**Hand-over note: hotel visit**

The customer runs a group of hotels and wants a self-driving concierge robot with a tablet-like head. It greets guests in the lobby, answers questions on its touch screen, leads people to their rooms and carries small things on a tray. Reception is short of staff in the evenings. We expect to build 2,000 a year for this and similar customers. It is a mid-priced product: cost counts, but it stands in the lobby and must look finished.

What they need:

- **Size:** no more than 1.15 m high, 400 mm wide and 500 mm deep. One porter must be able to lift it, so 15 kg at most.
- **Screen:** 10.1 inches. It must turn from 10° downward, for a small child, to 45° upward, for a standing adult close by. A firm finger, 7 N, must not make the robot nod.
- **Tray:** 3 kg, with room for a 150 x 130 mm parcel. A phone laid on it should charge.
- **Driving:** at least 3 km/h on level carpet and stone, stopping within 0.5 m. It crosses 10 mm door sills and turns round between walls 900 mm apart. It finds its own way among guests and luggage, notices low bags and feet, and keeps off stairs.
- **Rough use:** a hand leaning with 100 N on the screen's edge or the tray's rear; a shoe pushing the nose or flank with 100 N; a foot on top of the base with 200 N.
- **Running:** 8 hours on a charge, recharged within 8 hours overnight. It parks itself at the hotels' existing docks, which offer 19 V on two sprung fingers, 80 mm apart and 47 mm above the floor.
- **Safety:** staff must be able to stop all movement with one press.
- **Climate:** indoors, but delivered by van in winter, down to -20 °C.

Processes and suppliers are open.

**Design reasoning**

Coordinates: x to the robot's left, y rearward, z up from the floor.

## What the numbers ask for

The design mass is 12 kg. Adding up the pieces gives about 12.8 kg (126 N), with its centre at y -63 and 281 mm up. I calculate with that estimate; with 3 kg on the tray the weight is 155 N. A tall, light robot must neither pitch forward when it stops nor tip back when somebody leans on the tray.

## Design decisions

1. **Driven wheels in front, two castors behind.** The 140 mm wheels stand at y -120, 260 mm apart, and meet a sill first.
   - Driven wheels in the middle would turn in less room. They need castors at both ends, which can lift them off at a sill.
   - One central castor always touches the floor. But a hand at the tray's side edge (x 130, y 100) would tip the robot at about 89 N; with two trailing castors at x ±76 it takes about 260 N.

2. **The battery goes low in the nose.** At the tail, 230 mm further back, its 1.4 kg would move the centre back by 25 mm (1.4 x 230 / 12.8). The tray's tail would then tip with about 20 N less. The price is braking: the castors lift at 9.81 x 57 / 281 = 2.0 m/s², so the controller brakes at 1.5 at most. In a harder stop two nose rollers, 14 mm above the floor, land before the skirt.

3. **Castors on preloaded arms.** Each carries 17 N empty (126 x 57 / 213 / 2), 31 N laden and 46 N with a finger on the screen. A 21 N/mm spring fitted 4 mm short gives 84 x 62 / 105 = 50 N at the wheel. So the robot stands still with the load in the middle of the tray, and the arm gives at a sill or a knock. A softer preload would let it nod.

4. **Direct-drive hub motors.** Starting at 1.5 m/s² takes 15.8 x 1.5 + 5 N rolling drag = 29 N, or 1.0 N m a wheel; each motor gives 1.3 N m rated and 3 N m peak. A geared motor beside the wheel would have only 46 mm before the board carrier. The stator sits on a fixed hollow axle, which also brings the leads out. The hub runs on two 6001 bearings. A saddle presses the axle's flat onto a 10 mm aluminium seat. With its two pins and that seat drawn out, the wheel drops clear of the shell for service.

5. **A forked spine straddles the lidar.** A central post would stand in its view. The spine is a 3 mm aluminium channel, forked round a 136 mm opening and leaning 12.5° forward, which also aims the floor camera at the carpet about 1.3 m ahead. With the base held, 100 N just inside the head's upper edge puts 100 x 849 mm = 85 N m into two legs: about 130 MPa at the nut holes, against a yield near 190. In 2 mm sheet it would reach yield. The legs hide about 35° of the scan on each side.

6. **The tilt motor lies inside the hinge.** Beside the hinge it would reach 27 + 44 = 71 mm from the middle, and the neck has 52 mm. So its nose enters the hollow knuckle inside a fixed sleeve.
   - The head's weight needs 0.9 kg x 9.81 x 50 mm = 0.44 N m. A 7 N finger on the lower edge adds 7 x 68 mm = 0.48; on the upper edge, where the weight hardly adds, it takes 7 x 131 mm = 0.92. The gearmotor gives 1.2 rated, 2 peak.
   - The knuckle runs on a 6705 and a 6803 bearing. The second sits on a hollow hub that passes the head's harness.
   - A tolerance ring slips at 2.5 N m, so a shove spares the gears. A solid dog then stops the head.
   - Without power the head would sink onto its stop. A worm would hold it, but cannot be pushed back through its teeth. So a friction ring between sleeve and knuckle holds 0.6 N m against the weight's 0.44. Lifting then takes 0.44 + 0.6 = 1.04 N m, and 1.52 with a finger on the lower edge.

7. **The tray hangs on a folded bracket.** A 100 N hand at y 200 bends its 3 mm sheet with 13.4 N m at the flanges' end: 60 MPa over about 150 mm of width. The phone charger lies under the mat.

8. **The head is a closed, tested module.** A die-cast frame carries panel, cameras and computer. The head slides onto the knuckle's arm, its plug mates, and two M4 screws hold it.

9. **Sensors cover different heights.** The lidar scans at 228 mm. Five proximity sensors look out of the nose near the floor, and six range sensors look up ahead of the shoulder.

10. **Cables stay inside.** Supply climbs the right leg of the spine, data the left. Column data, floor camera and speakers have in-line plugs.

11. **A marked emergency stop beside the neck.** The power button sits behind the head, unmarked. A press on it while running trips a hardware latch that stops the wheels and shuts off the tilt drive; a broken stop lead does the same. So does the emergency stop, a red 29 mm mushroom on a yellow plate, about 740 mm up in the shoulder's slope. There the cover's mould opens along the button's axis, and the speaker box leaves room for its 28 mm of depth.

## Making, at 2,000 a year

- **Covers:** 21 injection mouldings, with walls mostly 2 to 2.5 mm and draft. White ones are PC-ABS, black and grey ones ABS, the two sensor windows PC. Silicone moulds wear out after some tens of shots, so they lose.
- **Structure:** laser cut, and mostly folded. Chassis and lidar bracket are 3 mm S355, the tilt frame 4 mm S355, spine, ribs and tray bracket 3 mm 5052, light brackets 1.5 mm DC01. Spring pins set the frame's main joints. The tilt frame's cheeks are faced and bored in line after folding, because folding alone would not align two bearings.
- **Wheel hubs, hub covers, head frame:** die-cast A380; seats and faces are machined, holes drilled and tapped.
- **Axle and clutch hub:** turned C45. Knuckle, motor sleeve, harness hub and saddle start as 6063 extrusions.
- **Castor arms:** acetal bar, which turns on its pin without a bush. Their springs are coiled from wire, the axle seats sawn from 6061 bar, and the charging contacts cut from brass sheet and nickel plated.
- **Soft pieces:** moulded rubber tyres; mat, pads and cloth die cut.
- **Bought:** motors, bearings, castors, rollers, friction ring, emergency stop, battery (14.4 V, 15 Ah), computers, lidar, cameras, panel, glass, speakers, charger, plugs and fasteners. Seven kinds of circuit board are made to our layout.

## Assembly and service

1. Build and close the wheels; build and test the head; screw the emergency stop into the shoulder shell.
2. Fit rollers, castor arms, boards, wheels and battery to the chassis, and plug the leads from above.
3. Add lidar bracket, lidar, base shell and deck.
4. Lower the spine onto its rest pins, then pin and bolt it.
5. Add ribs, tray bracket and tilt unit; close column, shoulder and neck.
6. Push on the head and lay the mat.
7. Raise the black lower tub last. Without it, the battery's cradle comes off downward with four screws; the battery's plug sits above, on the power board.

## Check against the brief

- **Size:** met; 1,002 mm at the highest tilt, 344 wide, 450 deep.
- **Mass:** met by estimate, 12 to 13 kg.
- **Screen size:** met, 217.6 x 136 mm is 10.1 inches. **Screen angles:** met, -15° to +55°. **Finger press:** to be tested with the load in the middle of the tray; 46 N against 50 N at the castor, on an estimated mass. Missed with 3 kg at the tray's rear: 53 N at y 180. Castors, arms and springs must move 100 mm back together, and chassis, shell and skirt must reach as far: 53 x 213 / 313 = 36 N. The tail then ends at about y 240, which makes 227 + 240 = 467 mm of depth and 2 x √(360² + 70²) = 733 mm to turn in; the added mass must still be summed against the 15 kg.
- **Tray:** 3 kg carried level (31 N a castor, or 38 N with the load at y 180, against 50 N), and the parcel fits on the mat, which is 146 mm deep where the parcel is 150 wide. Phone charging through 2.8 mm of mat, cover and air: to be tested.
- **Speed:** met at 14.4 V, 14.3 rad/s x 70 mm = 1.0 m/s against 0.83; what is left on a nearly empty pack must be worked out from the motor's winding. **Stopping:** 1² / (2 x 1.5) = 0.33 m plus reaction; to be tested.
- **Turning:** met; the tail sweeps 343 mm from the axle's middle, so 690 mm is needed. It does swing out behind.
- **10 mm sill:** the driven wheels need 47 N x 36 mm = 1.7 N m, which they have, and a grip of 0.6 at the sill's edge, to be tested. The laden castors need 2 x 31 x 1.73 = 107 N from standstill, against a peak thrust of 86 N. Missed from standstill; rolling, to be tested. They must get 50 mm wheels, on arms 10 mm higher: moved back, with the load at y 180, (126 x 57 + 29.4 x 300) / 313 x 1.33 = 68 N. The grip for it, 68 / (155 - 51) = 0.65, is to be tested.
- **Hand on the screen's edge:** missed standing free; the robot tips at about 17 N of level push on the screen, and its castors lift at about 7 N from behind. With the castors moved, 17 N becomes 126 x 234 / 1,002 = 29 N; from behind, the 7 N stays. But 500 mm and 15 kg allow at most 147 x 250 / 1,002 = 37 N either way; 100 N would take 100 x 1,002 / 250 = 401 N, or 41 kg, or else a depth of 2 x 100 x 1,002 / 147 = 1,363 mm. The one defeats the porter, the other the turn between walls: the buyer must say which need gives way. Strength with the base held: to be tested (estimates: spine 130 MPa, tilt frame about 190 MPa where its web narrows under the cheeks, against a yield of 355).
- **Hand on the tray's rear:** missed at the very edge, where it tips at an estimated 92 N laden after reversing (105 N at y 200); the skirt leaves no room for castors further back. With them moved: 126 x 234 / 52 = 567 N.
- **Foot on the base:** to be tested; the lidar bracket sees about 47 MPa with 200 N at its front end, and more if the foot stands further forward. More than 126 x 57 / 200 = 36 mm ahead of the axle, it also lifts the castors and drops the nose onto its rollers; whether these keep the robot from going over must be worked out. The mouldings are to be tested too, also at nose and flank.
- **8 hours:** 216 Wh allows 27 W on average, of which computers, sensors and screen take about 20. To be tested.
- **Recharge:** 15 Ah / 2.7 A = 5.6 h plus the tail of the charge; to be tested. **Dock:** contacts met, two of 60 mm at the given places; parking itself, to be tested.
- **Greeting, answering, finding its way, bags:** to be tested. **Stairs:** missed; there is no downward sensor under the nose or at the tail. Drop sensors must stop the wheels: in front they must look down from the top of the nose, since from the skirt's 22 mm they would hardly see an edge 0.33 m plus reaction ahead. At the tail's corners they can look straight down, as the controller holds reversing to 0.1 m/s: 0.1² / (2 x 1.5) = 3 mm plus reaction.
- **One-press stop:** the latch cuts the wheels' drive and shorts their windings. How far the robot then rolls from 1 m/s, and whether its castors lift, isn't shown: both must be calculated from the windings' resistance, then tested. The head is held by 0.6 N m of friction against 0.44 of weight, which is to be tested with the ring worn. How well staff see and reach the emergency stop under the head is to be tested too. Seen along its axis, the yellow plate shows only (30 - 29) / 2 = 0.5 mm round the mushroom, so a yellow film must be stuck on the shoulder round the pocket.
- **-20 °C:** to be tested; the glass has 0.7 mm of room for the bezel to shrink.
- **Finished look:** to be judged on the first mouldings.
- **Cost:** not costed.

## Next

Three changes are not in the model below yet: the castors' move with their larger wheels, the drop sensors, and the yellow film round the emergency stop. The first needs a new tail for chassis, shell and skirt, and a new sum of the mass; the second needs a window in the nose with a clear view down past its edge. All three hold up the release, and so does the buyer's word on the hand at the screen's edge.

design.py (build123d, millimetres) builds the pieces and their assembly, and ends with product, the parts list, where each made piece names the folder of its shop programs. Its other words: bodies: what moves as one, the first standing still; joins: how the copies of a body hold; joints: a tree, each at 0 in the pose drawn; stops: copies that meet at the end of a range; rolls: how it runs on the floor; springs: their two ends; cables: drawn only; order: each copy with the way it comes from, and how far; show: about six seconds of the product at work; along: threaded on before the wire is fixed; carries: the load of its use; yearly: how many are made in a year; spec: the ratings, loads, sizes and flows of such a product; turn: leaves its place by turning; drives: what moves each axis; tools: tool points with their payload. Part 1 of 5:

FILE: design.py
"""It faces -y."""
import math
from bisect import bisect
from functools import cache
from itertools import accumulate

from build123d import *


UP, DOWN = Vector(0, 0, 1), Vector(0, 0, -1)
BACK, AHEAD = Vector(0, 1, 0), Vector(0, -1, 0)
LEFT, RIGHT = Vector(1, 0, 0), Vector(-1, 0, 0)
SIDES = (1, -1)  # left, right

# ---------------------------------------------------------------- Sizes of the outside

WALL, THIN = 2.5, 2.2  # large and small covers
SEAM = 0.3  # the gap between two covers
RIM = 14  # the edge band of base and shoulder
GROOVE_W, GROOVE_D = 1, 0.7  # the seam inside that band

# Base: its side profile is Bezier control points (y, z); its outlines are B-spline control points (x, y) of one half
SKIRT_Z = 22
BASE_HALF = 161
BASE_PROFILE = [(-227.5, -10), (-226, 78), (-225, 130), (-222, 119), (-65, 217), (75, 170), (160, 149)]
BASE_CROWN_FRONT, BASE_CROWN_TOP = 11, 6
BASE_EDGE_R = 3
BASE_PLAN = [(BASE_HALF, -170), (BASE_HALF, -120), (BASE_HALF + 1, -80), (BASE_HALF + 1, -45), (BASE_HALF + 1, -15), (BASE_HALF - 3, 20),
             (145, 57), (122, 89), (86, 110), (44, 119), (0, 121)]
SEAM_PLAN = [(122, -215), (121, -160), (120, -105), (120, -70), (119.5, -42), (119.5, -22), (119.5, 1), (115, 25), (100, 42), (74, 53), (39, 57), (0, 58)]
TOE_PLAN = [(0, -196), (36, -196), (70, -195), (95, -182), (99, -142), (102, -108), (108, -80), (113, -60), (116, -41), (116.5, -22), (116.5, 0),
            (112, 22), (97, 37), (72, 47), (38, 51), (0, 52)]  # the foot of the plinth round the deck
BROW_PLAN = [(0, -186), (34, -186), (62, -185), (82, -174), (86, -140), (90, -105), (99, -76), (108, -58), (113, -40), (114.5, -22), (114.5, -1),
             (110, 20), (95, 33), (70, 42), (37, 46), (0, 47)]  # its upper edge
FLARE_PLAN = [(0, -80), (30, -80), (52, -79), (67, -78), (78, -76), (87, -72), (96, -66), (105, -56), (111, -40), (113, -22), (113, -2),
              (108, 18), (94, 29), (68, 34), (36, 36), (0, 37)]  # where it begins to rise into the column
PLINTH_RISE = 2.5
STUMP_Z = 219.5  # the column's two stumps end in a level land for the gates
NOTCH_W, NOTCH_TOP, NOTCH_R = 180, 54, 14
TOE_R = 22
DIMPLE_X, DIMPLE_Z = 106, 56
DIMPLE_D, DIMPLE_HOLE = 14, 7
SKIRT_BULGE, SKIRT_TUCK = 13.5, 16.5
TUCK_END = (60, 105)  # between these y the tuck runs out: the tail is upright round the castors
REAR_COVER_HALF = 92

# Deck and lidar
DECK_HALF, DECK_R = 66, 22
DECK_FRONT, DECK_REAR, DECK_Z = -174, 42, 171
DECK_NOSE = [(DECK_FRONT - 1, 131), (-160, 141.5)]  # y, z of the slope that carries the range sensors' window
RANGE_STRIP, RANGE_Y = (108, 13, 5), -167  # length, width, radius
RANGE_PANE, RANGE_PANE_T = (10, 5.8, 1.7), 1  # the six small windows sunk in that strip
LIDAR_Y, LIDAR_TOP = -18, 245
LIDAR_HEAD = [(25.5, 221), (24.5, 222), (24, 234), (24.8, 235), (24.5, 238), (22.5, 239), (22, LIDAR_TOP, 2.5)]  # r, z
LIDAR_NECK_D = 52
COLLAR_W, COLLAR_R, COLLAR_TOP = 69, 20, 211
COLLAR_FLANGE, COLLAR_FLANGE_T = 102, 2.8

# Column: in its own frame y runs up the column and z points forward from its front corners
COLUMN_LEAN = 12.5
COLUMN_FOOT, COLUMN_LENGTH = (-39, 212), 354
COLUMN_HALF_FOOT, COLUMN_HALF_TOP = 93, 99.5
COLUMN_DEPTH, COLUMN_EDGE_R = 35, 4.5
COLUMN_CROWN_FRONT, COLUMN_CROWN_REAR = 3, 6
WINDOW_TOP, WINDOW_R = 81, 20  # the opening in the white front
TUNNEL_TOP, TUNNEL_R = 65, 13  # the black arch behind it
COLUMN = Location((0, *COLUMN_FOOT), (90 + COLUMN_LEAN, 0, 0))

# Shoulder and tray: the frame's z is the moulds' pull, square to the bend
TRAY_Z, TRAY_TAIL = 778, 223
SHOULDER_HALF, SHOULDER_FOOT = 141, 545
SHOULDER_SEAM = 101
SHOULDER_PROFILE = [(-125.3, 520), (-128, 658), (-70, 783), (-38, TRAY_Z), (-22, TRAY_Z), (50, TRAY_Z)]
SHOULDER_CROWN, TRAY_CROWN = 8, 4
BELLY = 44  # how far the under cover swells
MAT_HALF, MAT_FRONT, MAT_TAIL, MAT_T = 102, 2, 180, 1
HALT_SEAT, HALT_POCKET = (72, -26, -9), 31  # the emergency stop's flat seat, in the shoulder's frame, and the pocket's diameter
HALT_D, HALT_CAP, HALT_DEPTH, HALT_PLATE = 16, 29, 28, 1  # its thread, its mushroom, its depth under the yellow plate, and the plate's thickness
SHOULDER = Location((0, -55, 757), (45, 0, 0))

# Neck: rows of z, front y, seam y, rear y
NECK_HALF, NECK_FOOT_R, NECK_DOME = 54, 15, 22
NECK_FULL = {-1: 2.8, 1: 3.5}  # how square its front and its rear are
NECK_ROWS = [(670, -104, -98, -70), (690, -97.5, -91, -63), (718, -86, -78.5, -50), (744, -73, -63.5, -34), (765, -65.5, -54.5, -23),
             (790, -63.5, -51.5, -22), (817, -69.5, -56, -26), (840, -79, -60.5, -31), (885, -85, -63, -34)]
RECESS_HALF, RECESS_FOOT, RECESS_FLOOR = 20.5, 817, -62  # under the hinge

# Head: in its own frame the glass is z = 0 and y points to its upper edge
TILT_Y, TILT_Z = -64, 863
TILT_POSE, TILT_RANGE = 50, (-15, 55)  # from an upright screen
HEAD_W, HEAD_H, HEAD_FULL = 280, 199, 6
ARM_V, ARM_DEPTH = -31.5, 46  # the tilt axis, below the screen's middle and behind the glass
HEAD_EDGE = [9, 10, 10, 6, 11, 30]  # Bezier thicknesses from the lower to the upper edge: at the sides
HEAD_SPINE = [7, 23, 27, 12, 16, 30]  # and in the middle
SCREEN_W, SCREEN_H = 224, 138  # the bezel's window, round the 217.6 x 136 of a 10.1 inch panel
GLASS_T, BEZEL_T, GLASS_BOND = 1, 1.8, 0.1  # the bezel's thickness includes the glass's adhesive
BEZEL_BACK, BEZEL_RIM = -GLASS_T - BEZEL_T, (1.3, 0.3)  # its black rim guards the glass's edge: width, and height over the glass
GLASS_ROOM = 0.7  # round the glass, for the bezel to shrink in the cold
EYE_V = 82
EYES = [(-97, 6.5), (-88.5, 6.5), (-78, 9), (-68, 4), (-57, 8), (-8, 5), (6, 11), (53, 6)]  # x, diameter
TILT = Location((0, TILT_Y, TILT_Z), (90 - TILT_POSE, 0, 0))
HEAD = TILT * Pos(0, -ARM_V, ARM_DEPTH)

# ---------------------------------------------------------------- Sizes of the inside

LIGHT_T, STEEL_T, FRAME_T, ALU_T = 1.5, 3, 4, 3  # sheet thicknesses, and their inside bend radii
PILOT, BOSS_D = 2.3, 6.4  # for 2.9 mm thread-forming screws
SMALL_PILOT, SMALL_BOSS_D = 1.7, 5  # for 2.2 mm thread-forming screws
LARGE_PILOT, LARGE_BOSS_D, LARGE_CLEAR = 2.8, 7, 4  # for 3.5 mm thread-forming screws
BOSS_MOUTH = 1.1  # long bosses are so much wider than their pilots at the mouth
LIP_STEP, LINER_STEP, COLUMN_STEP, NECK_STEP = 15, 14, 15, 11  # and so deep
CLEAR = {2: 2.4, 3: 3.4, 4: 4.5, 5: 5.5, 6: 6.6}  # clearance holes, ISO 273
CLINCH_HOLE = {3: 4.2, 4: 5.4, 5: 6.4, 6: 8.7}  # self-clinching nuts and standoffs
CLINCH_BODY = {4: (7.9, 2), 5: (8.7, 2), 6: (11, 4)}
BEARING_GRIP = 0.015  # N7 seats for the wheels' outer rings, which the wave washer keeps on their shoulders
BEARING_SLIP, BOND_GAP = 0.02, 0.04  # under inner rings that stand still; round outer rings that are bonded
WAVE_GAP = 1  # wave washers, 1.6 high when free, are fitted in this
LEAD_IN = 0.5
DOWEL = (4, 8)  # spring pins, ISO 8752, that set the frame's joints
PCB_T, FILM_T, FOIL_T = 1.6, 0.5, 0.3

# Wheels: in their own frame z runs outward along the axle from the inboard face
AXLE_Y, WHEEL_X = -120, 113
TYRE_R, RIM_R, WHEEL_W = 70, 62, 34
ROTOR_R, STATOR_R, STACK = 48, 43, (8, 26)
YOKE_R, STATOR_WEB, COILS, POLES = 29.5, (19, 22), 24, 20
WHEEL_BEARING, BEARING_Z = (12, 28, 8), (2, 23)  # 6001
AXLE_D, AXLE_COLLAR_D, AXLE_END = WHEEL_BEARING[0] - BEARING_SLIP, 16, -30
STATOR_SEAT_D, STATOR_SEAT = 15, (17.5, BEARING_Z[1] - WAVE_GAP)  # knurled
AXLE_FLAT = 5  # from the axis
AXLE_BORE, AXLE_BORE_END = 6, 15
AXLE_SLOT = (7, 17, 5.6)  # from, to, width
SLEEVE, SLEEVE_BEND, SLEEVE_EXIT = (5, 5.5), 7.2, (9, 13.75)  # inside and outside; radius; y and z of its inner end
WHEEL_WASHER = (12.2, 16.5)
COVER_T, COVER_SPIGOT, COVER_FLAT = 2.5, 1.8, RIM_R - 0.5  # the gate is trimmed to the flat
COVER_SCREWS, COVER_SCREW_R = 6, 55
CAST_STOCK = 0.4  # for turning
ENCODER_RING, ENCODER_Z = (23, 57), 15
# The encoder's ring has as many poles as the motor, so its sensor reads the electrical angle. The field of such short poles dies away before the stator's yoke
ENCODER_MAGNET, ENCODER_SEAT_Z, ENCODER_PILOT = (40, 46, 8), 4.4, (2, 3)  # it is centred on a turned collar, so thick and high
ENCODER_SCREW_R, ENCODER_TRACK_R = 15.5, ENCODER_MAGNET[1] / 2 + 2.5  # here the radial and the tangential field are both some 65 mT
CLAMP_X, CLAMP_L, CLAMP_W = 96, 26, 40
SADDLE_FOOT, SADDLE_TOP = 1 - AXLE_FLAT, 18  # from the axis; it ends 1 mm short of the seat, so that the screws squeeze the axle
SADDLE_SLOT, SADDLE_STOCK = WHEEL_BEARING[0], 0.3  # milled
CLAMP_HOLES = [(x, y) for x in (-6.5, 6.5) for y in (-13, 13)]
CLAMP_PIN, CLAMP_PINS, CLAMP_PIN_DEPTH = (3, 20), [(0, -16.5), (0, 16.5)], 8  # through chassis and seat into the saddle, they set the toe
CASTOR_X, CASTOR_Y, CASTOR_TOP = 76, 82, 57  # as far back as they can swivel inside the skirt, also on the bump stop
CASTOR_R, CASTOR_TRAIL = 20, 11
CASTOR_PLATE, CASTOR_RACE_D, CASTOR_PIN_D = (26, 38, 4), 26, 5
CASTOR_HOLES = [(x, y) for x in (-7, 7) for y in (-14, 14)]

# Suspension: each castor rides on a trailing arm. Its spring holds the arm on the rebound washer with 50 N at the wheel, which carries 17 N empty,
# 31 N laden and 46 N laden with a finger on the screen: the robot stands level and still, and the arm gives only to a sill or a knock
SWING_Y, SWING_Z, SWING_TRAVEL = -12, 66, 3.7  # the pivot; degrees to the bump stop, 6 mm at the wheel
SWING_BAR, SWING_ENDS, SWING_BORE = (24, 16), (SWING_Y - 8, CASTOR_Y + CASTOR_PLATE[1] / 2), 8.1
SWING_RELIEF = (7, 1)  # under its nose, which dips toward the chassis
SWING_TOP = CASTOR_TOP + SWING_BAR[1]
SWING_PIN, SPRING_POST, SHOULDER_HOLE = (8, 25), (8, 50), 6.2  # shoulder screws, ISO 7379, with M6 ends
SPRING_Y, SPRING_SEAT = CASTOR_Y - 32, (8.4, 24, 2)  # a large washer, ISO 7093
POST_SLOT = (13, 10)  # the arm clears the post through twice its travel
SPRING_D, SPRING_WIRE, SPRING_COILS, SPRING_PRELOAD = 20, 2.5, 3.5, 4  # 21 N/mm, fitted 4 mm short
BUMP_STOP, REBOUND_WASHER = (7.7, 14, 25.5), (8.5, 18)  # the first grips the post

# Two rollers under the nose pass over a 13 mm sill, and in a hard stop catch the robot before its skirt does
ROLLER_R, ROLLER_W, ROLLER_SLEEVE, ROLLER_CLEAR = 12, 8, (5, 8, 10), 14
ROLLER_X, ROLLER_Y, ROLLER_Z = 92, -198, ROLLER_CLEAR + ROLLER_R
ROLLER_TAB_X, ROLLER_TAB_W = ROLLER_X + ROLLER_SLEEVE[2] / 2, 15

# Chassis and what stands on it; outlines are corners (x, y, radius) of one half
SPINE_HALF, SPINE_PLAY = 88, 0.5  # its forked legs spring out by this play as their screws are drawn
TAB_X = SPINE_HALF + SPINE_PLAY
CHASSIS_Z = 52
CHASSIS_TOP, BOARD_Z = CHASSIS_Z + STEEL_T, CHASSIS_Z + STEEL_T + 8
SPRING_TOP = CHASSIS_TOP + SPRING_POST[1] - SPRING_SEAT[2]
CHASSIS_WING, CHASSIS_WAIST = CLAMP_X + CLAMP_L / 2, TAB_X - STEEL_T
CHASSIS_NOSE, WING_Y = (ROLLER_TAB_X - STEEL_T, ROLLER_Y - ROLLER_TAB_W / 2), (-183, -92)
CHASSIS_OUTLINE = [(83, -123, 4), (83, CHASSIS_NOSE[1], 4), CHASSIS_NOSE, (CHASSIS_NOSE[0], WING_Y[0], 2), (CHASSIS_WING, WING_Y[0], 6), (CHASSIS_WING, WING_Y[1], 4),
                   (CHASSIS_WAIST, WING_Y[1], 4), (CHASSIS_WAIST, SPRING_Y + 10, 4), (58, SPRING_Y + 10, 4), (58, 106, 5)]
TAB_Y, TAB_TOP = (-62, 12), 144  # the two upright tabs that carry the spine
TAB_LIP, TAB_FLARE = 12, 30  # their lips lead it in
SEAT_T = TYRE_R - AXLE_FLAT - CHASSIS_TOP  # with the seat drawn out, the wheel drops clear of the shell's rim
BATTERY, BATTERY_Y, BATTERY_Z = (155, 70, 60), -161, 31
BATTERY_PAD, PAD_T = (140, 18, 3), 4
PAD_FITTED = 0.7 * PAD_T  # cradle and strap squeeze both pads by 30%
CRADLE_X, CRADLE_YS, CRADLE_EAR = 91, (-14, 14), (7, 12, 3)  # its screws; the ears' overhang, width and thickness
STRAP_X, STRAP_HALF, STRAP_W, STRAP_EAR = 99, 83, 18, 8
STRAP_TOP = BATTERY_Z + BATTERY[2] + PAD_FITTED
CARRIER_OUTLINE = [(67, -120, 4), (67, -48, 4), (56.5, -36, 4), (56.5, 106, 4)]  # the plate that carries the three boards
CARRIER_BOLTS = [(x, y) for x in (-35, 35) for y in (-100, 85)]
MOTOR_BOARD = (-84, 130, 68)  # y, width, depth
COMPUTER = (-6, 100, 72)
POWER_BOARD = (69, 110, 72)
BRACKET_Z, BRACKET_Y, BRACKET_FOOT = 146, (-62, -26), 94
BRACKET_BOLTS = [(-54, 121), (-34, 121)]  # y, z
BRACKET_PINS = [(-55, 101), (-33, 134)]  # they level the scan plane and the shell, and take the moment of a foot on the deck
BRACKET_WAIST, BRACKET_TONGUE = TAB_X - 2 * STEEL_T, (58, -120)  # the deck's ribs stand on the tongue
BRACKET_OUTLINE = [(*BRACKET_TONGUE, 6), (BRACKET_TONGUE[0], -83, 6), (111, -83, 5), (111, BRACKET_Y[0] - 4, 3), (BRACKET_WAIST, BRACKET_Y[0] - 4),
                   (BRACKET_WAIST, BRACKET_Y[1]), (64, BRACKET_Y[1], 3), (64, 14, 3), (118, 14, 5), (118, 33, 5)]
SHELL_POSTS = [(104, -74), (110, 24)]
LINE_PLUG, LINE_PLUG_Y, LINE_PLUG_ZS = (11, 24, 8), -32, (108, 94)  # outside the left tab, for the column's data and the floor camera
LIDAR_Z, LIDAR_W, LIDAR_FOOT, LIDAR_CABLE_D = BRACKET_Z + 12, 58, (72, 3), 36
LIDAR_EARS = [(x, LIDAR_Y + y) for x in (-30.5, 30.5) for y in (-30.5, 30.5)]

# The base's black covers
PAN_WELLS = [(x * k, y) for x, y in ((74, -68), (24, 32)) for k in SIDES]
PAN_RIBS, PAN_RIB_H = [(0, -104, 200, 1.2), (0, -20, 270, 1.2), (0, 0, 1.2, 240), (105.5, -180, 1.2, 56), (-105.5, -180, 1.2, 56)], 7  # x, y, length, width
WHEEL_WELL, ROLLER_WELL, CASTOR_WELL_R = (60, 120, 5), (21, 27, 2), CASTOR_R + CASTOR_TRAIL + 4
TAB_Z, SIDE_TABS, REAR_TAB, FRONT_TAB = 33, [(138, -196), (138, -40), (138, 8)], (26, 108), (112, -203)  # 6 mm or more from the tyres
CONTACT, CONTACT_TAB = (60, 10, 0.8), 12
CONTACT_X, CONTACT_Y, CONTACT_Z, CONTACT_HOLES = 40, 133, 47, (-20, 25)
INSERT_HALF, INSERT_TOP, INSERT_Y = 120, 62, -221.5
INSERT_STEP = (97, 38)  # x, z: beyond it the insert is low, and the outer sensors stand right behind the shell
NOSE_KEY_X, NOSE_KEY = 72, (1.5, 4, 22)  # two ribs of the shell lie in notches of the insert, and set the dimples before their sensors: width, depth in the notch, height
COVER_STAYS = [(152, -66, 8, 1.5), (150.5, -4, 8, 1.5), (40, 108, 1.5, 8)]  # x, y, length, width of the shell's ribs behind their upper edges
SENSOR_EYE_D = 8  # each hole clears the 25 degree cones of emitter and receiver by over 1 mm
PROXIMITY_EYES = [(0, 45), (60, 45), (-60, 45), (DIMPLE_X, DIMPLE_Z), (-DIMPLE_X, DIMPLE_Z)]
PROXIMITY_BOARD, PROXIMITY_Y = (224, 26, 53), -214.8  # length, height, z
PROXIMITY_POSTS, PROXIMITY_PEGS, PROXIMITY_PILOT = (-30, 30), (-84, 84), 5  # two screws hold and centre it, and two pegs set it level
PROXIMITY_SLOT = 3.4  # the pegs stand in slots so long, which let the insert shrink and grow
RANGE_BOARD, RANGE_HOLES = (100, 20), [(-36, 4), (36, 4)]
RANGE_XS, RANGE_ROW = (-45, -27, -9, 9, 27, 45), -7  # the sensors, on their board
RANGE_LEAN, RANGE_DEPTH = 26, 5.5  # they look ahead of the shoulder; how far the board lies behind the deck's face
RANGE_SENSOR_H, RANGE_AIR = 1, 0.4  # each pane lies square to its sensor, and so close over it
RANGE_OPENING, RANGE_OPENING_Y = (11, 7, 1.5), RANGE_Y + 0.5  # in the deck, for each pane
RANGE_BRACKET, RANGE_STANDOFF, RANGE_FOOT = (43, -3, 18), 6, (16, 10)  # half width, front, bend; the foot's length and its holes
DECK_SLOPE = (DECK_NOSE[1][1] - DECK_NOSE[0][1]) / (DECK_NOSE[1][0] - DECK_NOSE[0][0])
RANGE_EYE = Pos(0, RANGE_Y, DECK_NOSE[0][1] + (RANGE_Y - DECK_NOSE[0][0]) * DECK_SLOPE) * Rot(RANGE_LEAN, 0, 0)
RANGE = RANGE_EYE * Pos(0, -RANGE_ROW, -RANGE_DEPTH - PCB_T)  # the board's frame
DECK_RIBS = [(18, -147, -58), (52, -160, 15)]  # x, from, to
DECK_LUG, DECK_LUG_XS, DECK_LUG_YS = (8, 1.5, 9), (-36, -18, 0, 18, 36), (-150, -135)  # the shell's lugs under the deck's nose: length, width, depth

# Spine, in the column's frame
SPINE_Y, SPINE_BACK, SPINE_FRONT = (-141, 368), -31, -5
SPINE_WINDOW = (68, TUNNEL_TOP + 5, 16)  # half width, top, radius
SPINE_HOLES, SPINE_HOLE_W = [(148, 76), (314, 66)], 76  # y and height of its lightening holes
SPINE_BOLT_Z, FOOT_BOLTS, RIB_BOLTS = -15, (-126, -84), (300, 350)
SPINE_REST, SPINE_PIN, RIB_PINS = SPINE_Y[0] + 2, -97, (312, 362)  # each leg lands in a vee on the first pin, and is set by the second
COLUMN_POSTS = [(x, y) for x in (-55, 55) for y in (135, 325)]
LEG_POSTS = [(-74, 34), (74, 34)]  # beside the lidar's window
COLUMN_LAP, LAP_PLAY = (1.05, 2.5), 0.15  # the front's tongue, in a rebate of the rear
LINER_T, LINER_FRONT, LINER_REAR, LINER_FOOT = 2, 44, -52, -53
LINER_RECESS = 0.8  # the top of its arch follows the rear cover's crown, so far inside it
LINTEL_Z, LINTEL_TOP, LINER_POSTS = -1.4, 100, [(-50, 88), (50, 88)]
FLOOR_CAMERA, FLOOR_CAMERA_SCREWS = (64, 25, 81), [(-22, 86), (22, 86)]  # width, height, y
FLOOR_CAMERA_Y, FLOOR_CAMERA_WINDOW, FLOOR_CAMERA_LENSES = 74, (52, 8), (-18, 0, 18)
CLIP_BORE, CLIP_HIGH, SPINE_CLIPS = 6.2, 4.4, (-30, 110)  # cable clips
SHOULDER_BOARD, SHOULDER_BOARD_Z = (232, 110, 70), SPINE_BACK + 8

# Tray bracket, speakers and the shoulder's screws
TRAY_WEB_Z, TRAY_FLANGE_Z, TRAY_FLANGE_Y = 763, 743, (-10, 66)
TRAY_BOLTS, TRAY_PINS = ([(y, 751) for y in ys] for ys in ((-2, 34), (9, 50)))  # y, z
RIB_OUTLINE = [(-113, 586, 70), (-84, 697, 200), (-39, TRAY_WEB_Z, 60), (58, TRAY_WEB_Z, 4), (58, TRAY_FLANGE_Z, 6), (-28, TRAY_FLANGE_Z, 45),
               (-63, 688, 160), (-88, 587, 60)]  # y, z, radius
LIPS = [(63, -14, 34), (-63, -14, 34), (0, 158, 22)]  # x, y of the bend, width: tabs that lie square to the shoulder's pull
LIP_LENGTH, LIP_HOLE = 18, 11
TRAY_WAIST = SPINE_HALF - 2 * ALU_T
TRAY_OUTLINE = [(36, -38, 4), (36, LIPS[0][1], 3), (TRAY_WAIST, LIPS[0][1]), (TRAY_WAIST, 128, 30), (32, 176, 16)]
TRAY_PADS = (-72, -40, 40, 72)  # ribs that carry the tray's load onto the bracket
CHARGER_Y, CHARGER_W, CHARGER_COIL, CHARGER_HOLE = 62, 56, (20, 50), 16
COVER_POSTS = [(x * k, s) for x, s in ((113, 100), (112, 250), (105, 345), (62, 470)) for k in SIDES]  # x, length along the profile
COLUMN_NOTCH_V = -157  # the under cover's notch ends close behind the column
POD, POD_V, POD_Z = (168, 120), -19, -90  # the bulge that holds the speakers
GRILLE_SLOTS, GRILLE_H, CLOTH = [(0, 58), (-47, 28), (47, 28)], 86, (136, 102, 8)  # x, width
BOX, BOX_R, BAFFLE_Z = (130, 100, 35), 10, -79.5
GROMMET_Y, GROMMET_HOLE, SPEAKER_FORK_Z = -38, 6, 33  # the speaker cable's sheath ends just inside it
SPEAKER_PLUG = Pos(-SPINE_HALF, -87, 640) * Rot(76, 0, 0) * Rot(0, 90, 0)  # inside the right rib
BAFFLE_EARS = [(x, y) for x in (-74, 74) for y in (-32, 32)]
WOOFER_D, WOOFER_FLANGE = 54, 60
WOOFER_SCREWS = [(x, y) for x in (-24.5, 24.5) for y in (-24.5, 24.5)]
MIDRANGES, TWEETERS, RADIATORS = (47, -22, 28), (46, 24, 18), (30, 0, 44)  # x, y, cut-out

# Tilt unit: along the axis, x
FRAME_Y, FRAME_HALF, FRAME_TOP = -39.5, 35, 867
CHEEK_X, CHEEK_Z, CHEEK_R = 23, (794, 845), 16.5
CHEEK_FRONT = [(-57, CHEEK_Z[0], 3), (-58, 826, 6), (-74.5, 838, 6), (TILT_Y - CHEEK_R, 858, 12)]  # y, z, radius
FOOT_BOLTS_XY, FOOT_PINS_XY = ([(x, y) for x in (-26, 26) for y in ys] for ys in ((-20, 4), (-8,)))
NECK_POSTS = [(-10, 806), (10, 806)]
NECK_TONGUES, NECK_TONGUE = (775, 803, 830), (8, 4)  # heights; width, and reach into the rear cover
NECK_HOOK = (30, 6)  # width and length of the hook behind the shoulder's wall
CHEEK_CLIP = (-52.5, 812)
KNUCKLE_R, KNUCKLE_HALF, KNUCKLE_WEB = 18.5, 20, (-11, -4.2)
ARM_SIDES, ARM_LENGTH = (-12, 7), 32  # its lower and upper face
ARM_SCREWS, ARM_SCREW_Z = (0, 14), 21.5  # they go into the lower face
ARM_CABLE_X, ARM_CABLE_D, ARM_CABLE_END, ARM_BUSH_BORE = -10.8, 8, 9.5, 6.5
HEAD_PLUG, HEAD_PLUG_Y = (15, 8), sum(ARM_SIDES) / 2  # the harness's plug, sunk in the arm's end: length, depth
MOTOR_BEARING, HUB_BEARING = (25, 32, 4), (17, 26, 5)  # 6705, 6803
KNUCKLE_BORES = {  # diameter and floor, from each end
    1: [(MOTOR_BEARING[1] + BOND_GAP, KNUCKLE_HALF - MOTOR_BEARING[2]), (29, KNUCKLE_WEB[1])],
    -1: [(HUB_BEARING[1] + BOND_GAP, KNUCKLE_HALF - HUB_BEARING[2]), (22, -KNUCKLE_WEB[0])],
}
CLUTCH, CLUTCH_GRIP, CLUTCH_LIP_D = (14, 16, 6), 0.06, 14.6  # a tolerance ring between clutch hub and knuckle; it slips at 2.5 N m
FRICTION_RING = (4, 12)  # from, to: it holds the unpowered head with 0.6 N m
STOP_DOG, STOP_R, STOP_TURN = (9, 6), 13.5, 80  # width and height; its inner face; its angle from the arm
STOP_CREST_R = KNUCKLE_R - 1  # its outer face, which swings under the neck's dome
STOP_OVERRUN = 1.5  # degrees that its notch runs on past the range
PILOT_D, PILOT_PLAY, HUB_WASHER = {1: 27, -1: 21}, 0.04, (17.2, 20)  # the cheeks' bores for the spigots of sleeve and hub
CHEEK_STOCK, CHEEK_FACE_Z = 0.3, 832  # the cheeks are faced from this height up, and bored in line
GEARMOTOR_D, GEARMOTOR_L, GEARMOTOR_PCD, GEARMOTOR_BOSS = 22, 44, 17, 12
SHAFT_D, SHAFT_FLAT, SHAFT_END = 6, 2.5, -10.5
SLEEVE_FLOOR, HARNESS_BORE = 2, 12
FLANGE_X, FLANGE_R, FLANGE_T = CHEEK_X + FRAME_T - CHEEK_STOCK, 15.5, 3
FLANGE_SCREWS = [(-5, -20), (5, -20)]
ENCODER_SCREWS, ENCODER_SLOT = [(-9, 855), (9, 855)], 9
SCALE_ARC, SCALE_TURN = TILT_RANGE[1] - TILT_RANGE[0] + 6, sum(TILT_RANGE) / 2 - 90  # the magnet strip; its middle faces the sensor at mid range

# Inside the head
PANEL = (229, 149, 2.6)
PLATE_Z, PLATE_T, PLATE_TOP = -5.4, 2, 91
PLATE_CORE, CORE_V, CORE_T = (140, 100, 12), -5, 3.5  # the thick middle that takes the arm's moment
FLEX_SLOT = (-84, 20, 10, 30)  # for the panel's flat cable: x, y, width, height
PAD_Z, PAD_XS, ARM_SEAT_T = ARM_LENGTH - ARM_DEPTH, (-6, 20), 3  # where the frame lies on the arm's end
LUG_V, LUG, LUG_Z, LUG_STOCK = ARM_V + ARM_SIDES[0], (36, 4.5), -29, 0.3  # the frame's lug, which is screwed to the arm from below
WELL_Z, HEAD_POSTS = -12, [(-80, -50), (80, -50), (-32, 84), (32, 84)]  # the shell is screwed on from behind
TABLET, TABLET_Z = (100, 46, 22), -9.7  # width, height, y
THERMAL_PAD = (40, 30, 1, 1)  # squeezed by 20%
TABLET_POSTS = [(x, TABLET[2] + y) for x in (-46, 46) for y in (-19, 19)]
TABLET_SOCKETS = [(-28, -19), (-28, 19), (38, 8), (38, -8)]
MIC_BOARD, MIC_Z = (160, 14, 62), -11  # length, width, y
MIC_XS, MIC_PORT_D, MIC_HIGH, MIC_SOLDER = (-72, -24, 24, 72), 1.6, 1.25, 0.05  # MP45DT02 microphones
MIC_SEAL = (2.4, 5, 2)  # foam rings between the microphones and the shell's sound tubes
MIC_TUBE_Z = MIC_Z - PCB_T - MIC_SOLDER - MIC_HIGH - 0.7 * MIC_SEAL[2]  # they are squeezed by 30%
MIC_POSTS = [(-48, MIC_BOARD[2]), (48, MIC_BOARD[2])]
CAMERAS = {"Depth camera": (EYES[:5], (-106, -47)), "Video camera": (EYES[5:7], (-16, 17)), "Navigation camera": (EYES[7:], (45, 61))}  # lenses, screws
BUTTON, BUTTON_D, BUTTON_SEAT = (72, -4), 10, (-17.5, -15.2)  # its seat has a flat outer and a flat inner face
ANTENNA_X, TOUCH_V, TOUCH_TAIL = 126, 93, (134, -20)
BEZEL_TOP, BEZEL_SIDES, BEZEL_FOOT = (72, 92.5), [(122, 56), (122, -52)], (60, -82)  # its screws, on each side
BEZEL_INSERT, BEZEL_BOSS_D, FRAME_EAR = (2, 3), 6, 7  # heat-set, in bosses that stand on the frame's ears
BEZEL_LIP = (1.2, 1.5)  # it centres the shell

# The supply, and what each load takes at its peak
PACK_VOLTS = 14.4
PEAK_AMPS = {"wheel": 7, "column": 4.2, "tilt": 0.7, "speakers": 1.6, "computer": 2, "head": 1.4, "phone": 0.6, "sensors": 2}

# Where the cables plug in, on each board from its middle
PLUGS = {
    "Power board": {"battery": (-2, -29), "motors": (-30, -29), "column": (-30, 29), "computer": (-46, 0), "dock": (0, 29)},
    "Motor board": {"supply": (-19, 27), "bus": (16, 28), "range": (-14, -29), "proximity": (14, -29),
                    "left motor": (57, -14.5), "right motor": (-57, -14.5), "left encoder": (59, 11), "right encoder": (-59, 11)},
    "Shoulder board": {"supply": (-36, -27), "data": (33, -29), "charger": (-18, -29), "head": (-13, 29), "speakers": (-38, 28),
                       "tilt motor": (39, 29), "tilt Hall": (27, 29), "tilt encoder": (14, 29), "stop": (52, 0)},
    "Encoder board": {"sensors": (0, 15.5)},
    "Range board": {"bus": (0, 6.5)},
    "Proximity board": {"bus": (14, 9.5)},
    "Microphone board": {"sound": (0, -3.5)},
}


# ---------------------------------------------------------------- Curves and sculpted bodies

def ease(u):
    u = min(max(u, 0), 1)
    return u * u * (3 - 2 * u)


def mix(a, b, u):
    return a + (b - a) * u


def bezier(points, u):
    return points[0] if len(points) == 1 else bezier([mix(a, b, u) for a, b in zip(points, points[1:])], u)


def smooth(half, steps=3):
    """Points on the B-spline of a half outline that begins and ends on x = 0."""
    p = [Vector(-half[1][0], half[1][1]), *(Vector(*q) for q in half), Vector(-half[-2][0], half[-2][1])]
    spots = [(i, k / steps) for i in range(len(half) - 1) for k in range(steps)] + [(len(half) - 2, 1)]
    return [(p[i] * (1 - u) ** 3 + p[i + 1] * (3 * u ** 3 - 6 * u * u + 4) + p[i + 2] * (1 + 3 * u + 3 * u * u - 3 * u ** 3) + p[i + 3] * u ** 3) / 6 for i, u in spots]


def outward(half):
    """The outward direction, in plan, at each point of a half outline."""
    ways = [Vector(b.Y - a.Y, a.X - b.X).normalized() for a, b in zip(half, half[2:])]
    return [Vector(0, -1), *ways, Vector(0, 1)]


def inset(half, by):
    return [p - n * by for p, n in zip(half, outward(half))]


def hoop(half):
    """The closed outline through a half outline and its mirror image."""
    sides = [[Vector(side * p.X, p.Y, p.Z) for p in half[::side]] for side in (1, -1)]
    return Wire([Edge.make_spline(p, [Vector(p[1].X, 0, 0), Vector(-p[-2].X, 0, 0)], parameters=list(range(len(p))), scale=False) for p in sides])


def level(half, z):
    return [Vector(p.X, p.Y, z) for p in half]


def skinned(*bands, caps=()):
    """A solid whose faces are lofted through bands of half outlines; caps are flat outlines that close it."""
    faces = [f for band in bands for f in Shell.make_loft([hoop(r) for r in band], ruled=len(band) == 2).faces()]
    return Solid(Shell(faces + [Face(hoop(r)) for r in caps]))


def stepped(*rings):
    """A solid with straight walls from each half outline to the next; the first and the last are flat."""
    return skinned(*zip(rings, rings[1:]), caps=(rings[0], rings[-1]))


def beneath(surface, xs, ys, depth=0.0, reach=-400):
    """All that lies under (or, with a positive reach, over) a surface, taken depth inside it."""
    def point(x, y):
        normal = (surface(x + 0.5, y) - surface(x - 0.5, y)).cross(surface(x, y + 0.5) - surface(x, y - 0.5)).normalized()
        return surface(x, y) - normal * depth
    return Solid.extrude(Face.make_surface_from_array_of_points([[point(x, y) for y in ys] for x in xs], tol=0.01, min_deg=3, max_deg=5), (0, 0, reach))


def span(a, b, count):
    return [mix(a, b, k / (count - 1)) for k in range(count)]


class Profile:
    """A side profile, measured along its length; it runs on straight past its end."""

    def __init__(self, control):
        self.points = [bezier([Vector(0, *p) for p in control], u) for u in span(0, 1, 601)]
        self.run = [0, *accumulate((b - a).length for a, b in zip(self.points, self.points[1:]))]
        ways = [(b - a).normalized() for a, b in zip(self.points[:1] + self.points, self.points[1:] + self.points[-1:])]
        self.normals = [Vector(0, -w.Z, w.Y) for w in ways]

    def at(self, x, s, depth):
        i = min(max(bisect(self.run, s) - 1, 0), len(self.run) - 2)
        u = (s - self.run[i]) / (self.run[i + 1] - self.run[i])
        return Vector(x, 0, 0) + mix(self.points[i], self.points[i + 1], u) - mix(self.normals[i], self.normals[i + 1], min(max(u, 0), 1)) * depth

    def s(self, y=None, z=None):
        values, goal = ([p.Y for p in self.points], y) if z is None else ([p.Z for p in self.points], z)
        i = next((k for k, v in enumerate(values) if v > goal), len(values) - 1)
        return mix(self.run[i - 1], self.run[i], (goal - values[i - 1]) / (values[i] - values[i - 1]))


def into(frame, point):
    return (frame.inverse() * Pos(point)).position


def out_of(frame, point):
    return (frame * Pos(point)).position


def block(x0, x1, y0, y1, z0, z1):
    return Solid.make_box(abs(x1 - x0), abs(y1 - y0), abs(z1 - z0), Plane((min(x0, x1), min(y0, y1), min(z0, z1))))


def rounded_outline(corners, plane=Plane.XY):
    """A face from corners (u, v) or (u, v, radius)."""
    p, runs = [Vector(c[0], c[1]) for c in corners], []
    for k, corner in enumerate(corners):
        a, b = (p[k - 1] - p[k]).normalized(), (p[(k + 1) % len(p)] - p[k]).normalized()
        r, half = corner[2] if len(corner) > 2 else 0, math.radians(a.get_angle(b)) / 2
        runs.append([p[k] + a * (r / math.tan(half)), p[k] + (a + b).normalized() * (r / math.sin(half) - r), p[k] + b * (r / math.tan(half))] if r else [p[k]])
    edges = []
    for run, following in zip(runs, runs[1:] + runs[:1]):
        edges += [Edge.make_three_point_arc(*run)] if len(run) == 3 else []
        edges += [Edge.make_line(run[-1], following[0])] if (run[-1] - following[0]).length > 1e-6 else []
    return plane * Face(Wire(edges))


def both_sides(half):
    """An outline's corners from those of its left half."""
    return [*half, *((-c[0], *c[1:]) for c in half[::-1] if c[0])]


def both_ways(half):
    """The same, from those above its x axis."""
    return [*half, *((c[0], -c[1], *c[2:]) for c in half[::-1])]


def half_section(corners):
    """Half a round piece, from corners (r, z) or (r, z, radius)."""
    return rounded_outline(corners, Plane.XZ)


def prism(corners, start, end, plane=Plane.XY):
    return Solid.extrude(rounded_outline(corners, plane.offset(start)), plane.z_dir * (end - start))


def tapered(first, last, start, end, plane=Plane.XY):
    return Solid.make_loft([rounded_outline(c, plane.offset(h)).outer_wire() for c, h in ((first, start), (last, end))], ruled=True)


def oblong(w, h, r, x=0.0, y=0.0):
    return [(x + i * w / 2, y + j * h / 2, r) for i, j in ((1, -1), (1, 1), (-1, 1), (-1, -1))]


def pin(d, at, way, length, draft=0.0):
    """A cylinder from a point along a way; with draft it widens as it goes."""
    plane = Plane(at, z_dir=way)
    return Solid.make_cone(d / 2, d / 2 + length * math.tan(math.radians(draft)), length, plane) if draft else Solid.make_cylinder(d / 2, length, plane)


def join(*shapes):
    """Join."""
    add(list(shapes), clean=False)


def cut(*shapes):
    add(list(shapes), clean=False, mode=Mode.SUBTRACT)


def keep(shape):
    add(shape, clean=False, mode=Mode.INTERSECT)


def common(shape, *others):
    for other in others:
        shape = Compound([s for piece in shape.solids() for s in (piece.intersect(other) or Compound([])).solids()])
    return shape


# ---------------------------------------------------------------- The skin: base

BASE = Profile(BASE_PROFILE)


def base_point(x, s, depth=0.0):
    crown = mix(BASE_CROWN_FRONT, BASE_CROWN_TOP, ease((s - 80) / 170))
    return BASE.at(x, s, depth + crown * (x / BASE_HALF) ** 2)


def base_plan(half, lowest=None):
    """A half outline on the base's top, as x and length along the profile; y = None lies on the nose, under the skirt line."""
    return smooth([(x, BASE.s(y=y) if y is not None else lowest + sum(rest)) for x, y, *rest in half])


@cache
def base_bands(w):
    """The base shell's faces, w under its outside: flare, plinth, centre panel, outer band, edge and rim."""
    a, d = COLUMN_HALF_FOOT - w, COLUMN_DEPTH
    foot = smooth([(0, w - 3), (30, w - 2.7), (52, w - 2.1), (66, w - 1.5), (76, w - 0.9), (83, w - 0.6), (a - 5, w - 0.3), (a - 0.3, w + 0.3), (a, 8), (a, d / 2),
                   (a, d - 8), (a - 0.3, d - 0.3 - w), (a - 7, d + 0.9 - w), (66, d + 3 - w), (36, d + 5.4 - w), (0, d + 6.3 - w)])
    top = [out_of(COLUMN, (p.X, 0, -p.Y)) for p in foot]
    flare, brow, toe = base_plan(FLARE_PLAN), base_plan(BROW_PLAN), base_plan(TOE_PLAN)
    seam = base_plan([(0, None, 0), (70, None, 0), (SEAM_PLAN[0][0], None, 0), (SEAM_PLAN[0][0], None, 14), *SEAM_PLAN], 16)
    edge = base_plan([(0, None, 0), (90, None, 0), (BASE_HALF, None, 0), (BASE_HALF, None, 20), (BASE_HALF, -215), *BASE_PLAN], 6)
    rise = [PLINTH_RISE * (1 - ease((k - 15) / 10)) for k in range(len(foot))]
    on = lambda plan, depth: [base_point(p.X, p.Y, depth) for p in plan]
    between = lambda one, other, u: [mix(p, q, u) for p, q in zip(one, other)]
    raised = lambda plan, share: [base_point(p.X, p.Y, w - share * h) for p, h in zip(plan, rise)]
    ground = raised(flare, 1)
    slant = [n * 2 + BACK * (9 * ease((k - 21) / 12)) for k, n in enumerate(outward(top))]
    heel = [base_point(p.X + n.X, BASE.s(y=p.Y + n.Y), w - h) for p, n, h in zip(top, slant, rise)]
    flares = [[bezier([p, mix(p, c, 0.75), mix(g, c, 0.7), g], u) for p, c, g in zip(top, heel, ground)] for u in span(0, 1, 7)]
    plinth = [raised(between(flare, brow, u), 1) for u in span(0, 1, 5)]
    step = [raised(between(brow, toe, u), 1 - ease(u)) for u in span(0, 1, 5)]
    band, crest = inset(seam, -GROOVE_W), inset(edge, BASE_EDGE_R)
    groove = [on(seam, 0), on(inset(seam, -0.3), GROOVE_D), on(inset(seam, -0.7), GROOVE_D), on(band, 0)] if not w else [on(seam, w), on(band, w)]

    def hem(by, drop):
        """The rim, by inside the outline and drop below the top: square to the nose, upright at the tail, with draft."""
        out = []
        for p, n in zip(inset(edge, by), outward(edge)):
            q = mix(base_point(p.X, p.Y, drop), base_point(p.X, p.Y) + DOWN * drop, ease((p.Y - BASE.s(y=-110)) / 90))
            out.append(q + Vector(n.X, max(n.Y, 0)) * (0.014 * (DECK_Z - q.Z) + 0.015 * drop))
        return out

    r = BASE_EDGE_R - w
    outer = [on(between(band, crest, u), w) for u in span(0, 1, 4)]
    outer[-1] = hem(BASE_EDGE_R, w)
    bend = [hem(BASE_EDGE_R - r * math.sin(t), BASE_EDGE_R - r * math.cos(t)) for t in span(0, math.pi / 2, 4)]
    return [flares, plinth, step, [on(between(toe, seam, u), w) for u in span(0, 1, 9)], *zip(groove, groove[1:]), outer, bend, [bend[-1], hem(w, RIM)]]


def base_skin():
    outer, inner = base_bands(0), base_bands(WALL)
    return skinned(*outer, *inner, [outer[0][0], inner[0][0]], [outer[-1][-1], inner[-1][-1]])


def base_hem(more=0.0):
    """What is cut from the nose: the skirt line with its rounded toes, and the notch."""
    z, x, n = SKIRT_Z + more, BASE_HALF + 3.5, NOTCH_W / 2 + more
    half = [(x + 60, -60), (x + 60, z + 30), (x + 1.5, z + 30), (x - 2, z, TOE_R), (n + 1, z, 2), (n - 1, NOTCH_TOP + more, NOTCH_R)]
    return prism(both_sides(half), 150, 400, Plane.XZ)


def deck_outline(by=0.0):
    a = DECK_HALF - by
    return both_sides([(a, DECK_FRONT + by, DECK_R - by), (a, 24), (a - 3.1, 27), (a - 3.1, DECK_REAR - by, 13 - by)])

def skirt_plan(z, w):
    """The black lower body at a height, w inside its outside. It fits inside the shell's rim, swells below it and tucks under."""
    plan = smooth([(0, -330), (BASE_HALF, -330), (BASE_HALF, -290), (BASE_HALF, -250), (BASE_HALF, -210), *BASE_PLAN], 2)

    def swell(y, z):
        below = (base_point(BASE_HALF, BASE.s(y=max(y, -200))).Z - RIM - 2 - z) / 56
        tuck = SKIRT_TUCK * (max(0, 72 - z) / (72 - SKIRT_Z)) ** 2.2 * mix(1, 0.7, ease((y + 20) / 90))
        tuck *= 1 - ease((y - TUCK_END[0]) / (TUCK_END[1] - TUCK_END[0]))
        return (SKIRT_BULGE * ease(below) - tuck) * ease((y + 205) / 85) - WALL - SEAM + 0.012 * (150 - z) * ease((-120 - y) / 80)
    return [Vector(p.X, p.Y, z) + n * (swell(p.Y, z) - w * math.hypot(1, swell(p.Y, z + 0.5) - swell(p.Y, z - 0.5))) for p, n in zip(plan, outward(plan))]


@cache
def skirt_body(w):
    """It runs on past the nose, above the rim and below the skirt line."""
    plans = [skirt_plan(z, w) for z in span(SKIRT_Z - 4 - bool(w), DECK_Z + bool(w), 13)]
    return skinned(plans, caps=(plans[0], plans[-1]))


def skirt_zone():
    """The part of the lower body that the covers take: from the skirt line to just inside the shell's rim."""
    line = [base_point(BASE_HALF, s, 7) for s in span(BASE.s(z=SKIRT_Z) - 6, BASE.s(y=150), 24)]
    side = Wire([Edge.make_spline(line), *Wire.make_polygon([line[-1], Vector(BASE_HALF, line[-1].Y, 0), Vector(BASE_HALF, line[0].Y, 0), line[0]], close=False).edges()])
    return common(Solid.extrude(Pos(40, 0, 0) * Face(side), (-402, 0, 0)), block(-210, 210, -300, 300, SKIRT_Z, 300))


# ---------------------------------------------------------------- The skin: column

def column_section(y, w, side):
    """Half the column's section, in front of (1) or behind (-1) its seam, w inside the outside."""
    a, mid, r = mix(COLUMN_HALF_FOOT, COLUMN_HALF_TOP, y / COLUMN_LENGTH) - w, -COLUMN_DEPTH / 2, COLUMN_EDGE_R - w * 0.9
    crown, deep = (COLUMN_CROWN_FRONT if side > 0 else COLUMN_CROWN_REAR), COLUMN_DEPTH / 2 - w
    at = lambda x, h: Vector(x, y, mid + side * h)
    sag = crown * ((a - 0.4 - r) / a) ** 2
    edges = [Edge.make_three_point_arc(at(a - 0.4 - r, deep + crown - sag), at(0, deep + crown), at(0.4 + r - a, deep + crown - sag)),
             Edge.make_line(at(a, -bool(w)), at(-a, -bool(w)))]
    for k in SIDES:
        edges += [Edge.make_line(at(k * a, -bool(w)), at(k * (a - 0.35), deep - r)),
                  Edge.make_bezier(at(k * (a - 0.35), deep - r), at(k * (a - 0.4), deep), at(k * (a - 0.4 - r), deep + crown - sag))]
    return Wire(edges)


def column_body(side, w=0.0):
    ends = (-5, COLUMN_LENGTH + 5) if w else (SEAM / 2, COLUMN_LENGTH)
    return Solid.make_loft([column_section(y, w, side) for y in ends], ruled=True)


def arch(half, top, r, foot=-70):
    return both_sides([(half, foot), (half, top, r)])


# ---------------------------------------------------------------- The skin: shoulder, in its own frame

ARC = Profile(SHOULDER_PROFILE)
S_FOOT, S_TRAY, S_TAIL = ARC.s(z=SHOULDER_FOOT), ARC.s(y=0), ARC.s(y=TRAY_TAIL)
SHOULDER_PLANE = Plane(SHOULDER)
SHOULDER_XS, SHOULDER_SS = span(-156, 156, 27), span(4, S_TAIL + 16, 56)
SHOULDER_PLAN = smooth([(0, S_FOOT), (50, S_FOOT + 1), (96, S_FOOT + 7), (122, S_FOOT + 12), (135, S_FOOT + 16), (137, S_FOOT + 32), (138, S_FOOT + 65),
                        (140, S_FOOT + 120), (SHOULDER_HALF, S_TRAY - 90), (SHOULDER_HALF, S_TRAY - 45), (SHOULDER_HALF + 1, S_TRAY),
                        (SHOULDER_HALF + 2, S_TRAY + 58), (135, S_TRAY + 118), (104, S_TAIL - 47), (56, S_TAIL - 9), (0, S_TAIL + 3)])


def on_shoulder(p):
    d = p - SHOULDER_PLANE.origin
    return Vector(d.X, d.dot(SHOULDER_PLANE.y_dir), d.dot(SHOULDER_PLANE.z_dir))


def shoulder_point(x, s, depth=0.0):
    u = x / SHOULDER_HALF
    return on_shoulder(ARC.at(x, s, depth + mix(SHOULDER_CROWN * u ** 2, TRAY_CROWN * u ** 6, ease((s - S_TRAY + 45) / 60))))


def belly_depth(x, s):
    taper = max(0.0, s - S_TRAY) / (S_TAIL - S_TRAY)
    waist = 8 * math.exp(-((s - S_TRAY + 60) / 55) ** 2)
    return RIM + (BELLY - waist) * (1 - abs(x / (SHOULDER_HALF + 2)) ** mix(3.5, 2.3, ease((s - S_TRAY + 90) / 130)) - taper ** 2.2)


@cache
def under_shoulder(depth):
    return beneath(shoulder_point, SHOULDER_XS, SHOULDER_SS, depth)


@cache
def over_belly(w):
    return beneath(lambda x, s: shoulder_point(x, s, belly_depth(x, s)), SHOULDER_XS, SHOULDER_SS, -w, 400)


@cache
def shoulder_rim(w):
    """The rim's wall, w inside its outside, with 2 degrees of draft."""
    top = [shoulder_point(p.X, p.Y, 0.5) for p in inset(SHOULDER_PLAN, w)]
    deep = [max(belly_depth(p.X, p.Y), RIM) + 6 for p in SHOULDER_PLAN]
    low = [shoulder_point(p.X - n.X * (w + d / 30), p.Y - n.Y * (w + d / 30), d) for p, n, d in zip(SHOULDER_PLAN, outward(SHOULDER_PLAN), deep)]
    return stepped(level(top, 40), top, low, level(low, -260))


def shoulder_edge():
    """The shell's outline along the pull, with a broken upper edge."""
    ring = [shoulder_point(p.X, p.Y, WALL) for p in SHOULDER_PLAN]
    side = [abs(n.X) ** 2 for n in outward(ring)]
    knee, top = [p + UP * 1.3 for p in ring], [p + UP * 7 - n * (0.5 + 5 * k) for p, n, k in zip(ring, outward(ring), side)]
    return stepped(level(top, 40), top, knee, level(ring, -260))


def shoulder_groove(side):
    def cross(s):
        x = side * (SHOULDER_SEAM + mix(-2, 2, ease((s - S_FOOT) / 220)))
        inward = shoulder_point(x, s, 1) - shoulder_point(x, s)
        return Wire.make_polygon([shoulder_point(x, s) + inward * d + Vector(u, 0, 0) for u, d in ((-0.8, -1), (0.8, -1), (0.25, GROOVE_D), (-0.25, GROOVE_D))])
    return Solid.make_loft([cross(s) for s in span(S_FOOT - 6, S_TRAY + 10, 24)])


def mat_outline(more=0.0):
    a = MAT_HALF + more
    return both_sides([(a, MAT_FRONT - more, 3 + more), (a, MAT_TAIL + more, a - 2)])


# ---------------------------------------------------------------- The skin: neck

def neck_section(z, a, seam, crest, slope=0.03):
    """Half a superellipse at height z, from the seam to the crest, leaning in by the draft."""
    turns, full = span(0, math.pi, 241), NECK_FULL[1 if crest > seam else -1]
    rise = [0, *(math.sin(t) ** (2 / full) for t in turns[1:-1]), 0]
    lean = slope * abs(crest - seam)
    fine = [Vector((a - lean * r) * math.copysign(abs(math.cos(t)) ** (2 / full), math.cos(t)), mix(seam, crest, r), z) for t, r in zip(turns, rise)]
    points = [fine[k] for k in (0, 4, 14, 31, 53, 78, 102, 120, 138, 162, 187, 209, 226, 236, 240)]
    ways = [Vector(-lean, crest - seam, 0) * 0.2, Vector(-lean, seam - crest, 0) * 0.2]
    return Wire([Edge.make_spline(points, ways, parameters=list(range(15)), scale=False), Edge.make_line(fine[-1], fine[0])])


@cache
def neck_row(z):
    """Front, seam and rear of the neck at a height, on smooth curves through its rows."""
    rows = [*NECK_ROWS[:-1], (NECK_ROWS[-1][0] - NECK_DOME, *NECK_ROWS[-1][1:]), NECK_ROWS[-1]]
    k = min(max(bisect([r[0] for r in rows], z) - 1, 0), len(rows) - 2)
    h = rows[k + 1][0] - rows[k][0]
    slope = lambda j, i: (rows[min(j + 1, len(rows) - 1)][i] - rows[max(j - 1, 0)][i]) / (rows[min(j + 1, len(rows) - 1)][0] - rows[max(j - 1, 0)][0])
    return [bezier([rows[k][i], rows[k][i] + slope(k, i) * h / 3, rows[k + 1][i] - slope(k + 1, i) * h / 3, rows[k + 1][i]], (z - rows[k][0]) / h) for i in (1, 2, 3)]


@cache
def neck_body(side, w=0.0):
    """The neck in front of (-1) or behind (1) its seam, w inside the outside. The top is a barrel about the tilt axis."""
    foot, brow = (NECK_ROWS[0][0] if side < 0 else 748) - 3 - 3 * bool(w), NECK_ROWS[-1][0] - NECK_DOME
    dome = [(brow + (NECK_DOME - w) * math.sin(t), math.cos(t)) for t in span(0, 1.47, 7)]
    wires = []
    for z, share in [*((z, 1) for z in span(foot, brow, 28 if side < 0 else 17)[:-1]), *dome]:
        row = neck_row(z)
        crest = row[side + 1] - side * w * math.hypot(1, neck_row(z + 0.5)[side + 1] - neck_row(z - 0.5)[side + 1])
        wires.append(neck_section(z, NECK_HALF - w - 2 * (1 - share) ** 2, row[1] - side * bool(w), mix(row[1], crest, share)))
    return Solid.make_loft(wires)


def recess_outline(more=0.0, top=900):
    a = RECESS_HALF + more
    return [(a, RECESS_FOOT - more, a - 0.5), (a, top), (-a, top), (-a, RECESS_FOOT - more, a - 0.5)]


# ---------------------------------------------------------------- The skin: head, in its own frame

@cache
def head_plan(by=0.0):
    reach = lambda t: (abs(math.cos(t)) ** HEAD_FULL + abs(math.sin(t)) ** HEAD_FULL) ** (-1 / HEAD_FULL)
    return inset([Vector(round(HEAD_W / 2 * reach(t) * math.cos(t), 9), HEAD_H / 2 * reach(t) * math.sin(t)) for t in span(-math.pi / 2, math.pi / 2, 33)], by)


def head_back(x, y):
    u = (y + 108) / 216
    return Vector(x, y, -mix(bezier(HEAD_SPINE, u), bezier(HEAD_EDGE, u), abs(2 * x / HEAD_W) ** 3))


@cache
def head_body(w=0.0):
    """The head behind its bezel, w inside the outside; the back's edge is chamfered."""
    lip, back = BEZEL_BACK + bool(w), lambda plan, dz: [head_back(p.X, p.Y) + UP * dz for p in plan]
    knee = [p - n * (0.04 * -p.Z) for p, n in zip(back(head_plan(w), 2 + w * 0.45), outward(head_plan()))]
    heel = [p - n * 5 + DOWN * 5 for p, n in zip(knee, outward(head_plan()))]
    return common(stepped(level(head_plan(w), lip), knee, heel, level(heel, -50)), beneath(head_back, span(-148, 148, 17), span(-108, 108, 15), -w, 80))


# ---------------------------------------------------------------- Features that many pieces share

def mirrored(spots):
    return [(k * p[0], *p[1:]) for p in spots for k in SIDES]


def ring_of(count, r, start=0):
    turns = [math.radians(start + k * 360 / count) for k in range(count)]
    return [(r * math.cos(t), r * math.sin(t)) for t in turns]


def on_column(y, z):
    p = out_of(COLUMN, (0, y, z))
    return p.Y, p.Z


def board_holes(board, edge=5):
    y, w, d = board
    return [(i * (w / 2 - edge), y + j * (d / 2 - edge)) for i in SIDES for j in SIDES]


def posts(spots, z, way, length, d=BOSS_D, draft=1.0):
    """Bosses, or the pins that core them: they begin at height z and widen toward their roots."""
    return [pin(d, (x, y, z), way, length, draft) for x, y in spots]


def screw_boss(at, way, length, d=BOSS_D, pilot=PILOT, draft=0.7, step=0):
    """A cored boss for a thread-forming screw, from its tip toward its root. A long one has a stepped hole, so that its core pin is stiff."""
    boss = pin(d, at, way, length, draft) - pin(pilot, Vector(at) + way * step, way, length - step, -0.5)
    return boss - pin(pilot + BOSS_MOUTH, at, way, step, -0.5) if step else boss


def screw_bosses(spots, z, way, length, d=BOSS_D, pilot=PILOT, step=0):
    return [screw_boss((x, y, z), way, length, d, pilot, step=step) for x, y in spots]


def rib(x, y, length, width, root, tip):
    """A moulded rib along z, with draft."""
    return tapered(oblong(length + 0.3, width + 0.3, 0, x, y), oblong(length, width, 0, x, y), root, tip)
